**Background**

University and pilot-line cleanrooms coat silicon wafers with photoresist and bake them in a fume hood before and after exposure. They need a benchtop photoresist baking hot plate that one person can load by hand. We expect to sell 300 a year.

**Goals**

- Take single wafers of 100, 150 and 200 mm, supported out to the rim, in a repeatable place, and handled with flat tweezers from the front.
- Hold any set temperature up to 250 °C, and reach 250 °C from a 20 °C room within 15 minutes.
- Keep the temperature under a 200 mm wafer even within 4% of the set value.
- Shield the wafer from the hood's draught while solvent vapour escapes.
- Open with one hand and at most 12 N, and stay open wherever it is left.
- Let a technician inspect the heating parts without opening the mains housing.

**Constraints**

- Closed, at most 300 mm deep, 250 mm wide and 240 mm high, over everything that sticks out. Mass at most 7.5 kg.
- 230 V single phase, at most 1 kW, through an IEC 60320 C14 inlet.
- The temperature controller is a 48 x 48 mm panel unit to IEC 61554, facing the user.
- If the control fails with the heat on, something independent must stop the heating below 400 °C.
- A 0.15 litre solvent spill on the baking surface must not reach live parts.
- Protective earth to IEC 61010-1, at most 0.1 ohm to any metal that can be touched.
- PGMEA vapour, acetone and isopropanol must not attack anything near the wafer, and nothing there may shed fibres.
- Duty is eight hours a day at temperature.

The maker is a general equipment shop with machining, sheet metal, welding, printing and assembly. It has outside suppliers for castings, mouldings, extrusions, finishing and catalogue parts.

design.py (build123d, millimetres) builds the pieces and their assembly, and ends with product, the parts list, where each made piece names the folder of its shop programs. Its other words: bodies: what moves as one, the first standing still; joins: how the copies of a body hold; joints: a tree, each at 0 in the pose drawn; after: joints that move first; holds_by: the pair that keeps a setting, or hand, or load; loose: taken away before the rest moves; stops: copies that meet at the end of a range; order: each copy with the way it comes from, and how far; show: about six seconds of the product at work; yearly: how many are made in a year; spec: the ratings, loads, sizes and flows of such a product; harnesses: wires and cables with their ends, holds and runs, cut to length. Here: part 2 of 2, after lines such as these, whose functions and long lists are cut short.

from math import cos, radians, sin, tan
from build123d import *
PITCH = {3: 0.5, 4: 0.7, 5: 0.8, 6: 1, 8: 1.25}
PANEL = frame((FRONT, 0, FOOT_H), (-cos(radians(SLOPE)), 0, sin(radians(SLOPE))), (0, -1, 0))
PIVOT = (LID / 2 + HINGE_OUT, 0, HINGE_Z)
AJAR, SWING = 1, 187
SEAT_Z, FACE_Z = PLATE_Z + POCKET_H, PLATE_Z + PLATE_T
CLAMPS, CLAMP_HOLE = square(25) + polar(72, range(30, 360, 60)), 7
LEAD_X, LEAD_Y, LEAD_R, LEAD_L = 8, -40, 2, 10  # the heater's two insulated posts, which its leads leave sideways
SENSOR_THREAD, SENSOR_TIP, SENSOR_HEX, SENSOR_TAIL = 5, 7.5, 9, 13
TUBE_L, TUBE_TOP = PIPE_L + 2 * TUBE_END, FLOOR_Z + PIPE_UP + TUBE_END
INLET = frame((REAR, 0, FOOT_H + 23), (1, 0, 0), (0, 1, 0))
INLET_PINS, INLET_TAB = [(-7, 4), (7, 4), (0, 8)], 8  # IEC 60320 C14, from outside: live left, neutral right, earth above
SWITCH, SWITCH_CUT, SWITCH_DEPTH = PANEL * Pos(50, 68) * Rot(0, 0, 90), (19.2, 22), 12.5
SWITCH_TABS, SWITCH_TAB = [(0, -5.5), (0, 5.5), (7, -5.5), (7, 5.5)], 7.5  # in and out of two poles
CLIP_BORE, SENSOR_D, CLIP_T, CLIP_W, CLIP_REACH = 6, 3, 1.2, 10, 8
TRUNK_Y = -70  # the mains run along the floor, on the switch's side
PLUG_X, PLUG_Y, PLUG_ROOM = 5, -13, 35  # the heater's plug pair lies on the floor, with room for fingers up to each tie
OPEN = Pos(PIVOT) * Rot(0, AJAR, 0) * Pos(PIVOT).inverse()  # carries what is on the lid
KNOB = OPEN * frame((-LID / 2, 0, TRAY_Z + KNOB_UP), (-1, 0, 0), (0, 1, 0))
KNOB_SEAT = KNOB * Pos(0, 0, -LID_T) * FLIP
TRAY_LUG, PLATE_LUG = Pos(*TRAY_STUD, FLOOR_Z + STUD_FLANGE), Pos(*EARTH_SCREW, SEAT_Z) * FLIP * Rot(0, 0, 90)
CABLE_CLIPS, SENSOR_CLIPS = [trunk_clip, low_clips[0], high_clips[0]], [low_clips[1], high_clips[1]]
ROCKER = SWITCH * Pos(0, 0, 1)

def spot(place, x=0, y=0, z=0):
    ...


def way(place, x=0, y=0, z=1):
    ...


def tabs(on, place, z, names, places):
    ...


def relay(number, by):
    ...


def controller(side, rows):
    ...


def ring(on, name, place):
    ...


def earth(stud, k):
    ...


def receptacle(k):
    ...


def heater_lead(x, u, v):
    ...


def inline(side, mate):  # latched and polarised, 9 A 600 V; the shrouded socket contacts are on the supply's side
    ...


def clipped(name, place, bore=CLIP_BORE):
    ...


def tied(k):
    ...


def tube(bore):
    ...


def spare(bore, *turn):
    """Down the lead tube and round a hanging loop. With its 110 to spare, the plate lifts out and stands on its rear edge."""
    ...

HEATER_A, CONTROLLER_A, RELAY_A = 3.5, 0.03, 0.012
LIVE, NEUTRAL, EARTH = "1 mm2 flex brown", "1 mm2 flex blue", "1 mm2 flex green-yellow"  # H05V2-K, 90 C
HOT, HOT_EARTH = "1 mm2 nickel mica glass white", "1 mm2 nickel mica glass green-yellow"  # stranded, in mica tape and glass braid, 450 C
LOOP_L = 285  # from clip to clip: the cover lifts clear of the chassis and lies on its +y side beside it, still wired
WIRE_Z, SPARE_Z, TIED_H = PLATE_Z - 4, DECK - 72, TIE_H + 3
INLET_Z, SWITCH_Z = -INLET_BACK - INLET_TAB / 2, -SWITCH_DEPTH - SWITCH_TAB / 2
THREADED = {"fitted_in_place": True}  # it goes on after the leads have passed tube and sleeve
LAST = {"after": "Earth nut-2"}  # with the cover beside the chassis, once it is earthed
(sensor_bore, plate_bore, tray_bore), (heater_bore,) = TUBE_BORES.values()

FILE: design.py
HARNESSES = [
    # Chassis, cover, tray and plate have an earth each; they stand between the lid and all that is live.
    {"name": "Supply earth", "after": "Earth lug-1",
     "ends": {"inlet": tabs("Inlet pins-1", INLET, INLET_Z, ["PE"], INLET_PINS[2:]), "chassis": earth(1, 1)},
     "runs": [["inlet", 90, [42, 2, 50], [32, 14, 32], "chassis"]],
     "wires": [["PE", "inlet.PE", "chassis.1", EARTH]]},
    # Each of the switch's outputs has two wires in one crimp, 1.5 mm2 together.
    {"name": "Mains", "after": "Controller clamp-1",
     "ends": {"inlet": tabs("Inlet pins-1", INLET, INLET_Z, ["L", "N"], INLET_PINS), "switch": tabs("Switch-1", SWITCH, SWITCH_Z, ["L", "N", "L1", "N1"], SWITCH_TABS),
              "controller": controller(1, {"L": 2.5, "N": 1.5}), "line": relay(1, "ring M4"), "load": relay(2, "ring M4"), "socket": inline(-1, "Heater.plug")},
     "holds": {"clip": clipped("Cable clip-1", CABLE_CLIPS[0]), "trunk": tied(1), "tail": tied(2),
               "tee": {"at": [PLUG_X, TRUNK_Y, 25], "along": [1, 0, 0]}, "front": {"at": [-50, -53, 76], "along": [1, -0.3, -0.6]},
               "rear": {"at": [82, -62, 68], "along": [0.2, 0.6, 1]}},
     "runs": [{"via": ["inlet", 100, [54, -35, 36], "clip", 28, "tee", 28, "trunk", 70, "front", 36, "switch"], "cover": "ties"},
              {"via": ["front", 70, "controller"], "cover": "ties"}, {"via": ["clip", 75, "rear"], "cover": "ties"},
              ["rear", 50, "line"], ["rear", 30, "load"], ["tee", 23, "tail", 25, "socket"]],
     "wires": [["L", "inlet.L", "switch.L", LIVE, HEATER_A + CONTROLLER_A], ["N", "inlet.N", "switch.N", NEUTRAL, HEATER_A + CONTROLLER_A],
               ["L1", "switch.L1", "controller.L", "0.5 mm2 flex brown", CONTROLLER_A], ["N1", "switch.N1", "controller.N", "0.5 mm2 flex blue", CONTROLLER_A],
               ["L1", "switch.L1", "line.1", LIVE, HEATER_A], ["L2", "load.2", "socket.1", LIVE, HEATER_A], ["N1", "switch.N1", "socket.2", NEUTRAL, HEATER_A]]},
    {"name": "Control", "after": "Clip nut-1",  # it passes inside the heater's loop, which draws straight as the cover lifts
     "ends": {"controller": controller(-1, {"SSR+": -2.5, "SSR-": -1.5}), "plus": relay(3, "fork M4"), "minus": relay(4, "fork M4")},
     "holds": {"split": {"at": [55, 42, 85], "along": [1, 0.1, 0.2]}},
     "runs": [{"via": ["controller", 112, [-32, 68, 60], [-18, 67, 62], [-12, 50, 65], [2, 40, 69], "split"], "cover": "twisted", "dressed": True}, ["split", 40, "plus"], ["split", 40, "minus"]],
     "wires": [["SSR+", "controller.SSR+", "plus.3", "0.5 mm2 flex red", RELAY_A], ["SSR-", "controller.SSR-", "minus.4", "0.5 mm2 flex black", RELAY_A]]},
    {"name": "Cut-out link", "after": "Receptacle-1",
     "ends": {"heater": heater_lead(LEAD_X, 1, 0), "cutout": receptacle(1)},
     "runs": [["heater", 110, [32, -39, 180], [52, -24, 180], [78, -20, 180], [88, -10, 180], "cutout"]],
     "wires": [["L3", "cutout.1", "heater.1", HOT, HEATER_A]]},
    {"name": "Tray earth", "after": "Lead tube-1",
     "ends": {"tray": ring("Tray stud-1", "Nickel lug-1", TRAY_LUG), "cover": earth(2, 5) | THREADED},
     "runs": [["tray", 135, [-13, -3, WIRE_Z], *tube(tray_bore), [-5, -16, 123], "cover"]],
     "wires": [["PE", "tray.1", "cover.1", HOT_EARTH]]},
    {"name": "Plate earth", "after": "@plate",
     "ends": {"plate": ring("Hot plate-1", "Nickel lug-2", PLATE_LUG), "cover": earth(2, 4) | THREADED},
     "runs": [["plate", 245, [-2, 16, WIRE_Z], *spare(plate_bore, (-10, 4), (-13, -14), (-15, -32)), "cover"]],
     "wires": [["PE", "plate.1", "cover.1", HOT_EARTH]]},
    # The heater's leads leave the tray in a white glass sleeve. In the loop the cover's earth shares a silicone-glass
    # sleeve with them; its tails are the slacker, so it is the last to be pulled.
    {"name": "Heater", "after": "@plate",
     "ends": {"cutout": receptacle(2) | {"after": "Receptacle-2"}, "heater": heater_lead(-LEAD_X, 0, 1), "plug": inline(1, "Mains.socket") | THREADED | LAST,
              "cover": earth(2, 3) | THREADED, "chassis": earth(1, 2) | THREADED},
     "holds": {"high": clipped("Cable clip-3", CABLE_CLIPS[2]), "low": clipped("Cable clip-2", CABLE_CLIPS[1]), "tail": tied(3) | LAST,
               "pair": {"at": [*heater_bore, TUBE_TOP], "along": [0, 0, 1]}, "join": {"at": [11, -42, 130], "along": [0.3, 1, 0.8]}, "part": {"at": [-15, 38, 25], "along": [1, 0, 0]}},
     "runs": [["cutout", 22, [11, -3, WIRE_Z], "pair"], ["heater", 40, [3, -14, WIRE_Z], "pair"], ["cover", 40, "join"],
              {"via": ["pair", 210, *spare(heater_bore, (9, -7), (12, -30), (10, -54))[1:], "join"], "cover": "white sleeve"},
              {"via": ["join", 25, "high", LOOP_L, [42, 25, 133], [75, 55, 116], [93, 66, 80], [78, 65, 42], [40, 63, 24], "low", 55, [-31, 52, 24], "part"], "cover": "sleeve"},
              ["part", 30, "tail", 25, "plug"], ["part", 65, [12, 44, 38], "chassis"]],
     "wires": [["L2", "plug.1", "cutout.1", HOT, HEATER_A], ["N1", "plug.2", "heater.1", HOT, HEATER_A], ["PE", "chassis.1", "cover.1", EARTH]]},
    # The sensor's own lead runs unbroken to the controller; its screen is earthed at the probe alone.
    {"name": "Sensor", "after": "@plate",
     "ends": {"probe": {"on": "Thermocouple-1", "by": "lead", "at": [0, 0, SEAT_Z - SENSOR_TAIL], "out": [0, 0, -1]},
              "controller": controller(-1, {"K+": 1.5, "K-": 2.5}) | THREADED | LAST},
     "holds": {"high": clipped("Sensor clip-2", SENSOR_CLIPS[1], SENSOR_D), "low": clipped("Sensor clip-1", SENSOR_CLIPS[0], SENSOR_D)},
     "runs": [["probe", 230, *spare(sensor_bore, (3, 0), (6, 18), (6, 36)), "high", LOOP_L, [50, 72, 134], [78, 88, 114], [92, 90, 80], [75, 88, 42], [30, 85, 23], "low", 110, [-55, 90, 50], "controller"]],
     "cables": [{"kind": "2x0.22 screened type K thermocouple cable, glass braid", "d": SENSOR_D, "from": "probe", "to": "controller",
                 "cores": [["K+", "1", "K+", "green", 0], ["K-", "2", "K-", "white", 0]]}]},
]


def copies(name, count, first=1):
    return [f"{name}-{k}" for k in range(first, first + count)]


def put(names, source, travel=30):
    return {"put": names, "from": list(source), "travel": travel}


def stainless(size):
    return {"bought": size, "material": "stainless steel 304", "finish": "stainless steel"}


def tapped(d, start, stop):
    return [{"male": False, "d": d, "pitch": PITCH[d], "from": [0, 0, start], "to": [0, 0, stop]}]


def unit(name, material, finish, grams, **more):
    return {"bought": name, "material": material, "finish": finish, "grams": grams, **more}


BLUE, MIRROR = "#1c6fd4 paint", "polished stainless steel"
HINGE_UNIT = "adjustable torque hinge 41 x 33, 0.7 N m, for M4, steel friction discs, 150 C"
INLET_UNIT = "IEC appliance inlet C14, 10 A, with fuse 5 x 20 T5A, screws 36 apart"
RELAY_UNIT = "single-phase solid state relay 60 x 45, 10 A 250 V AC, input 12 V DC"
PID_UNIT = "PID temperature controller 48 x 48, 230 V 5 W, type K input, 12 V output for SSR"
SWITCH_UNIT = "two-pole mains rocker switch with lamp, snap-in 19.2 x 22, 6 A 230 V"
ABOVE, BELOW, BEHIND, AHEAD, LEFT, RIGHT = (0, 0, 1), (0, 0, -1), (1, 0, 0), (-1, 0, 0), (0, -1, 0), (0, 1, 0)
FLOOR_STUDS, COVER_STUDS = ["Earth stud-1", *copies("Clip stud", 3), *copies("Clip stud", 3, 6)], ["Earth stud-2", *copies("Clip stud", 2, 4)]

product = {
    "name": "Photoresist baking hot plate",
    "yearly": 300,
    "pieces": {
        "Chassis": {"folder": "chassis", "material": "steel DC01", "finish": BLUE},
        "Cover": {"folder": "cover", "material": "steel DC01", "finish": BLUE},
        "Foot bracket": {"folder": "foot_bracket", "material": "steel DC01", "finish": "zinc steel"},  # bare zinc: its screws earth it
        "Post": {"folder": "post", "material": "stainless steel 304", "finish": MIRROR},
        "Standpipe": {"folder": "standpipe", "material": "stainless steel 304", "finish": "stainless steel"},
        "Lead tube": {"folder": "lead_tube", "material": "PTFE", "finish": "white plastic"},
        "Tray": {"folder": "tray", "material": "stainless steel 304", "finish": MIRROR},
        "Lid": {"folder": "lid", "material": "stainless steel 304", "finish": MIRROR},
        "Hot plate": {"folder": "hot_plate", "material": "aluminium 6061-T6", "finish": "dark grey anodised aluminium"},
        "Backing sheet": {"folder": "backing_sheet", "material": "aluminium 5052-H32", "finish": "aluminium"},
        "Heat shield": {"folder": "heat_shield", "material": "stainless steel 304", "finish": "stainless steel"},
        "Heat sink": {"folder": "heat_sink", "material": "aluminium 6063-T6", "finish": "aluminium"},
        "Hinge lower leaf": unit(HINGE_UNIT, "aluminium 6063-T6", "black paint", 11),
        "Hinge upper leaf": unit(HINGE_UNIT, "aluminium 6063-T6", "black paint", 10),
        "Hinge pin": unit(HINGE_UNIT, "stainless steel 304", "blackened steel", 5),
        "Knob": unit("mushroom knob 20 x 35, brass insert M4, 150 C", "phenolic", "black plastic", 10, threads=tapped(4, 0, 10)),
        "Foot": unit("rubber foot 28 x 18 with steel washer, screw hole M5", "rubber", "black rubber", 12),
        "Heater": unit("round mica heating plate 186, 230 V 800 W, glass-sleeved nickel leads of 1 mm2", "mica", "grey mica", 80),
        "Spacer": unit("steatite spacer 14 x 8.5 x 12", "ceramic steatite", "white ceramic", 3.1),
        "Stop pin": unit("alumina dowel pin 3 x 8", "ceramic Al2O3", "white ceramic", 0.2),
        "Sleeve": unit("stainless spacer sleeve 6 x 4.3 x 8", "stainless steel 304", "stainless steel", 0.9),
        "Disc washer": unit("flat washer 6.4 x 14 x 1", "stainless steel 304", "stainless steel", 1),
        "Earth washer": unit("large washer ISO7093 M4, 12 x 1", "stainless steel 304", "stainless steel", 0.8),
        "Post seal": unit("flat sealing ring DIN 7603 8 x 14 x 1, soft aluminium", "aluminium 1050", "aluminium", 0.3),
        "Grommet": unit("silicone grommet for a 30 mm hole, 30 x 24, 1.2 mm panel, 200 C", "silicone", "black rubber", 4, flexible=True),
        "Receptacle": unit("bare push-on receptacle 6.3 x 0.8, 0.5 to 1 mm2, 400 C", "nickel alloy 200", "nickel", 0.7),
        "Tray stud": unit("weld stud M4 x 10, ISO 13918 PT, A2", "stainless steel 304", "stainless steel", 0.9,
                          threads=[{"male": True, "d": 4, "pitch": 0.7, "from": [0, 0, 2], "to": [0, 0, 10]}]),
        "Thermocouple": unit("thermocouple type K, M6 screw-in, 400 C, with its screened lead", "stainless steel 304", "stainless steel", 6,
                             threads=[{"male": True, "d": 6, "pitch": 1, "from": [0, 0, 0], "to": [0, 0, SENSOR_THREAD]}]),
        "Thermal cutout": unit("ceramic bimetal disc thermal cut-out 340 C, one-shot, opens when hot, 10 A", "ceramic steatite", "white ceramic", 8),
        "Inlet": unit(INLET_UNIT, "PA6", "black plastic", 15),
        "Inlet pins": unit(INLET_UNIT, "brass", "nickel", 3),
        "Inlet screw": unit("ISO 7046 M3x10 countersunk screw, cross recess", "stainless steel 304", "stainless steel", 0.6,
                            threads=[{"male": True, "d": 3, "pitch": 0.5, "from": [0, 0, -1.7], "to": [0, 0, -10]}]),
        "Relay": unit(RELAY_UNIT, "PBT, potted", "white plastic", 75),
        "Relay base": unit(RELAY_UNIT, "aluminium", "aluminium", 20),
        "Relay terminals": unit(RELAY_UNIT, "brass", "nickel", 4),
        "Controller": unit(PID_UNIT, "ABS", "black plastic", 110),
        "Controller clamp": unit(PID_UNIT, "ABS", "grey plastic", 6),
        "Controller digits": unit(PID_UNIT, "acrylic", "red, lit", 0.2),
        "Controller terminals": unit(PID_UNIT, "zinc steel", "zinc steel", 7),
        "Switch": unit(SWITCH_UNIT, "PA6", "black plastic", 5),
        "Switch rocker": unit(SWITCH_UNIT, "PC", "red, lit", 2),
        "Earth lug": unit("bare ring terminal DIN 46234, 0.5 to 1 mm2, M4", "copper, tinned", "tin", 0.6),
        "Nickel lug": unit("nickel ring terminal DIN 46234, 0.5 to 1 mm2, M4, 400 C", "nickel alloy 200", "nickel", 0.6),
        "Cable clip": unit("nylon P-clip for a bundle of 6 mm, M4", "PA6", "black plastic", 0.6),
        "Sensor clip": unit("nylon P-clip for a bundle of 3 mm, M4", "PA6", "black plastic", 0.5),
        "Tie mount": unit("nylon cable tie mount, M4, for ties to 3.6", "PA6", "black plastic", 0.6),
        "Disc spring": unit("three high-temperature disc springs 12.5 x 6.2 x 0.5 in series, 290 N, 550 C", "nickel alloy 718", "nickel", 1.1, flexible=True),
        "Earth spring": unit("high-temperature disc spring 10 x 4.2 x 0.6, 500 N, 550 C", "nickel alloy 718", "nickel", 0.3, flexible=True),
        "Cutout spring": unit("high-temperature conical washer DIN 6796 M3, 7 x 3.2 x 0.6, 550 C", "nickel alloy 718", "nickel", 0.15, flexible=True),
        "Lid nut": unit("all-metal lock nut DIN 980 V, M4", "stainless steel 304", "stainless steel", 0.9, threads=tapped(4, 0, 4.2)),
        "Lock washer": unit("toothed lock washer DIN 6798 A, M4", "stainless steel 304", "stainless steel", 0.13),
        "Wafer": unit("silicon wafer 150 mm, coated with resist", "silicon", "#4a4660 chrome", 27, prop=True),
        **{name: stainless("ISO7045 M3x6") for name in ("Cover screw", "Sink screw", "Cutout screw")},
        **{name: stainless("ISO7380 M4x10") for name in ("Relay screw", "Knob screw")},
        **{name: stainless("ISO7380 M5x10") for name in ("Foot screw", "Post screw")},
        **{name: stainless("ISO7380 M4x8") for name in ("Plate screw", "Earth screw", "Bracket screw")},
        **{name: {"bought": "STUD M4x12"} for name in ("Earth stud", "Clip stud")},
        "Tray nut": {"bought": "CLINCH M4", "material": "stainless steel 17-4PH", "finish": "stainless steel"},  # hard enough to clinch in 304
        "Hinge screw": stainless("ISO4762 M4x6"),  # set in thread-locker for 180 C, which is not drawn
        "Lid screw": stainless("ISO4762 M4x8"),
        "Backing screw": stainless("ISO7380 M4x14"),
        "Post nut": stainless("ISO4035 M8"),
        "Clip washer": stainless("ISO7089 M4"),
        "Earth nut": stainless("ISO4032 M4"),
        "Inlet nut": stainless("ISO10511 M3"),
        "Clip nut": stainless("ISO10511 M4"),
        "Chassis nut": {"bought": "CLINCH M3"},
        "Foot nut": {"bought": "CLINCH M5"},
        "Bracket nut": {"bought": "CLINCH M4"},
    },
    "bodies": {"frame": ["Chassis-1"],
               "lid": ["Lid-1", *copies("Hinge upper leaf", 2), *copies("Lid screw", 4), *copies("Lid nut", 4), "Knob-1", "Knob screw-1", "Lock washer-5"],
               "rocker": ["Switch rocker-1"],
               "wafer": ["Wafer-1"]},
    "joins": [*[[name, "Chassis-1", "press"] for name in (*copies("Chassis nut", 12), *copies("Foot nut", 2), *copies("Bracket nut", 4), *FLOOR_STUDS)],
              *[[f"Foot nut-{k + 2}", f"Foot bracket-{k}", "press"] for k in (1, 2)],
              *[[name, "Tray-1", "press"] for name in copies("Tray nut", 4)],
              *[[name, "Cover-1", "press"] for name in COVER_STUDS],
              ["Standpipe-1", "Tray-1", "weld"],  # TIG, all round, from below
              ["Tray stud-1", "Tray-1", "weld"],  # by capacitor discharge, with no hole
              *[[name, "Thermal cutout-1", "press"] for name in copies("Receptacle", 2)],
              *[[name, "Hot plate-1", "rests"] for name in copies("Stop pin", 4)],  # the user moves them to suit the wafer
              ["Switch-1", "Chassis-1", "snap"],
              ["Grommet-1", "Cover-1", "snap"],
              ["Lead tube-1", "Standpipe-1", "rests"]],
    # The hinges hold 1.5 times the moment of the level lid, and 3 times within 30 degrees of upright; set much tighter, they rock the housing.
    "joints": [{"name": "lid", "type": "hinge", "on": "frame", "moves": "lid", "at": PIVOT, "axis": [0, 1, 0], "range": [-AJAR, SWING - AJAR],
                "holds_by": ["Hinge lower leaf-1", "Hinge upper leaf-1"]},
               {"name": "power", "type": "hinge", "on": "frame", "moves": "rocker", "at": spot(ROCKER), "axis": way(ROCKER, 0, 1, 0), "range": [0, 20],
                "holds_by": ["Switch-1", "Switch rocker-1"]},
               # Tweezers go under the wafer along the groove, and lift it out from between the stop pins.
               {"name": "wafer", "type": "slide", "on": "frame", "moves": "wafer", "at": [0, 0, FACE_Z], "axis": [0, 0, 1], "range": [0, 260],
                "loose": True, "after": {"lid": 100}}],
    "stops": [{"joint": "lid", "at": -AJAR, "between": ["Lid-1", "Tray-1"]},
              {"joint": "lid", "at": SWING - AJAR, "between": ["Hinge upper leaf-1", "Hinge lower leaf-1"]}],
    "harnesses": HARNESSES,
    "order": [
        {"put": ["Chassis-1"]},  # its nuts and studs, like the cover's, are pressed into bare sheet before the powder goes on
        *[{"put": copies("Chassis nut", 3, 1 + 3 * k), "path": [[0, y, 0], [x, 0, 0], [0, 0, 140]]}
          for k, (x, y) in enumerate([(-50, 20), (50, 20), (-50, -20), (50, -20)])],
        put(copies("Foot nut", 2), ABOVE), put(copies("Bracket nut", 4), AHEAD), put(FLOOR_STUDS, BELOW),
        *[{"group": f"bracket {k}", "steps": [{"put": [f"Foot bracket-{k}"]}, put([f"Foot nut-{k + 2}"], ABOVE)]} for k in (1, 2)],
        *[put([f"@bracket {k}"], BEHIND) for k in (1, 2)], put(copies("Bracket screw", 4), BEHIND),
        put(copies("Foot", 4), BELOW), put(copies("Foot screw", 4), BELOW),
        put(["Inlet-1", "Inlet pins-1"], BEHIND, 50), put(copies("Inlet screw", 2), BEHIND), put(copies("Inlet nut", 2), AHEAD),
        *[put([name], ABOVE) for name in ("Lock washer-1", "Earth lug-1", "Earth nut-1")],
        put(copies("Tie mount", 3), ABOVE), put(copies("Clip washer", 3, 6), ABOVE), put(copies("Clip nut", 3, 6), ABOVE),
        {"group": "relay", "steps": [{"put": ["Heat sink-1"]}, put(["Relay base-1", "Relay-1", "Relay terminals-1"], AHEAD), put(copies("Relay screw", 2), AHEAD)]},
        put(["@relay"], AHEAD, 60), put(copies("Sink screw", 2), BEHIND),
        put(["Switch-1", "Switch rocker-1"], way(PANEL)),
        put(["Controller-1", "Controller digits-1", "Controller terminals-1"], way(PANEL), 100), put(["Controller clamp-1"], way(PANEL, z=-1), 90),
        *[put([name], ABOVE) for name in ("Cable clip-1", "Clip washer-1", "Clip nut-1")],
        {"group": "plate", "steps": [
            {"put": ["Hot plate-1"]}, put(["Heater-1"], BELOW), put(["Backing sheet-1"], BELOW),
            *[put(copies(name, len(CLAMPS)), BELOW) for name in ("Sleeve", "Disc washer", "Disc spring", "Backing screw")],
            put(["Thermocouple-1"], BELOW), put(["Thermal cutout-1"], BELOW), put(copies("Cutout spring", 2), BELOW), put(copies("Cutout screw", 2), BELOW),
            *[{"put": [f"Receptacle-{k}"], "path": [[x, 0, 0], [0, 0, -30]]} for k, x in ((1, 10), (2, -10))],
            *[put([name], BELOW) for name in ("Nickel lug-2", "Earth washer-1", "Earth spring-1", "Earth screw-1")]]},
        {"group": "head", "steps": [
            {"put": ["Tray-1"]}, put(["Standpipe-1"], BELOW), put(["Tray stud-1"], ABOVE), put(copies("Tray nut", 4), AHEAD),
            put(copies("Post seal", 4), BELOW), put(copies("Post", 4), BELOW, 60), put(copies("Post nut", 4), ABOVE, 50),
            *[put([name], ABOVE, 50) for name in ("Nickel lug-1", "Lock washer-4", "Earth nut-4", "Lead tube-1", "Heat shield-1")],
            put(copies("Spacer", 4), ABOVE, 50), put(["@plate"], ABOVE, 60),
            *[put(copies(name, 4, len(CLAMPS) + 1), ABOVE) for name in ("Disc washer", "Disc spring")],
            put(copies("Plate screw", 4), ABOVE)]},
        {"group": "top", "steps": [
            {"put": ["Cover-1"]}, put(COVER_STUDS, ABOVE), put(["Grommet-1"], ABOVE), put(["@head"], ABOVE, 50),
            put(copies("Post screw", 4), BELOW), *[put([name], BELOW) for name in ("Lock washer-3", *copies("Earth lug", 3, 3), "Earth nut-3")],
            put(["Cable clip-3", "Sensor clip-2"], BELOW), put(copies("Clip washer", 2, 4), BELOW), put(copies("Clip nut", 2, 4), BELOW)]},
        # The top lies on its +y side beside the chassis while its two loops are connected and clipped to the floor.
        *[put([name], ABOVE) for name in ("Lock washer-2", "Earth lug-2", "Earth nut-2")],
        put(["Cable clip-2", "Sensor clip-1"], ABOVE), put(copies("Clip washer", 2, 2), ABOVE), put(copies("Clip nut", 2, 2), ABOVE),
        put(["@top"], ABOVE, 140), put(copies("Cover screw", 6), LEFT), put(copies("Cover screw", 6, 7), RIGHT),
        put(copies("Stop pin", 4), ABOVE),
        put(["Wafer-1"], ABOVE),  # no step of assembly: the user lays it in under the open lid
        {"group": "lid", "steps": [
            {"put": ["Lid-1"]},
            *[put([f"Hinge lower leaf-{k}", f"Hinge upper leaf-{k}", f"Hinge pin-{k}"], BEHIND) for k in (1, 2)],
            put(copies("Lid screw", 4), way(OPEN, 1, 0, 0)), put(copies("Lid nut", 4), way(OPEN, -1, 0, 0)),
            put(["Knob-1"], way(KNOB)), put(["Lock washer-5"], way(KNOB_SEAT)), put(["Knob screw-1"], way(KNOB_SEAT))]},
        put(["@lid"], ABOVE, 60), put(copies("Hinge screw", 4), BEHIND),
    ],
    "show": [{"move": {"power": 20}, "seconds": 0.4}, {"light": True, "seconds": 0.8}, {"move": {"lid": 110}, "seconds": 1.4},
             {"move": {"wafer": 60}, "seconds": 1}, {"move": {"wafer": 0}, "seconds": 1}, {"move": {"lid": -AJAR}, "seconds": 1.4}],
    "spec": {"volts": 230, "watts": 800, "range_c": [25, 300], "hot": {"Heater-1": 330, "Hot plate-1": 300}, "wafer": 200, "grams": 6560,
             "size": [283, 225, 213],
             "wetted": ["Hot plate-1", "Lid-1", "Tray-1", "Heat shield-1", "Standpipe-1", "Lead tube-1"], "meets": ["PGMEA", "acetone", "isopropanol"],
             # The face is square and loaded by hand: a tweezer groove does the work of a chuck's lift pins.
             "mates": [["Hot plate-1", "wafer chuck 200", [0, 0, FACE_Z], [0, 0, 1]], ["Inlet-1", "IEC 60320 C14"]]},
}
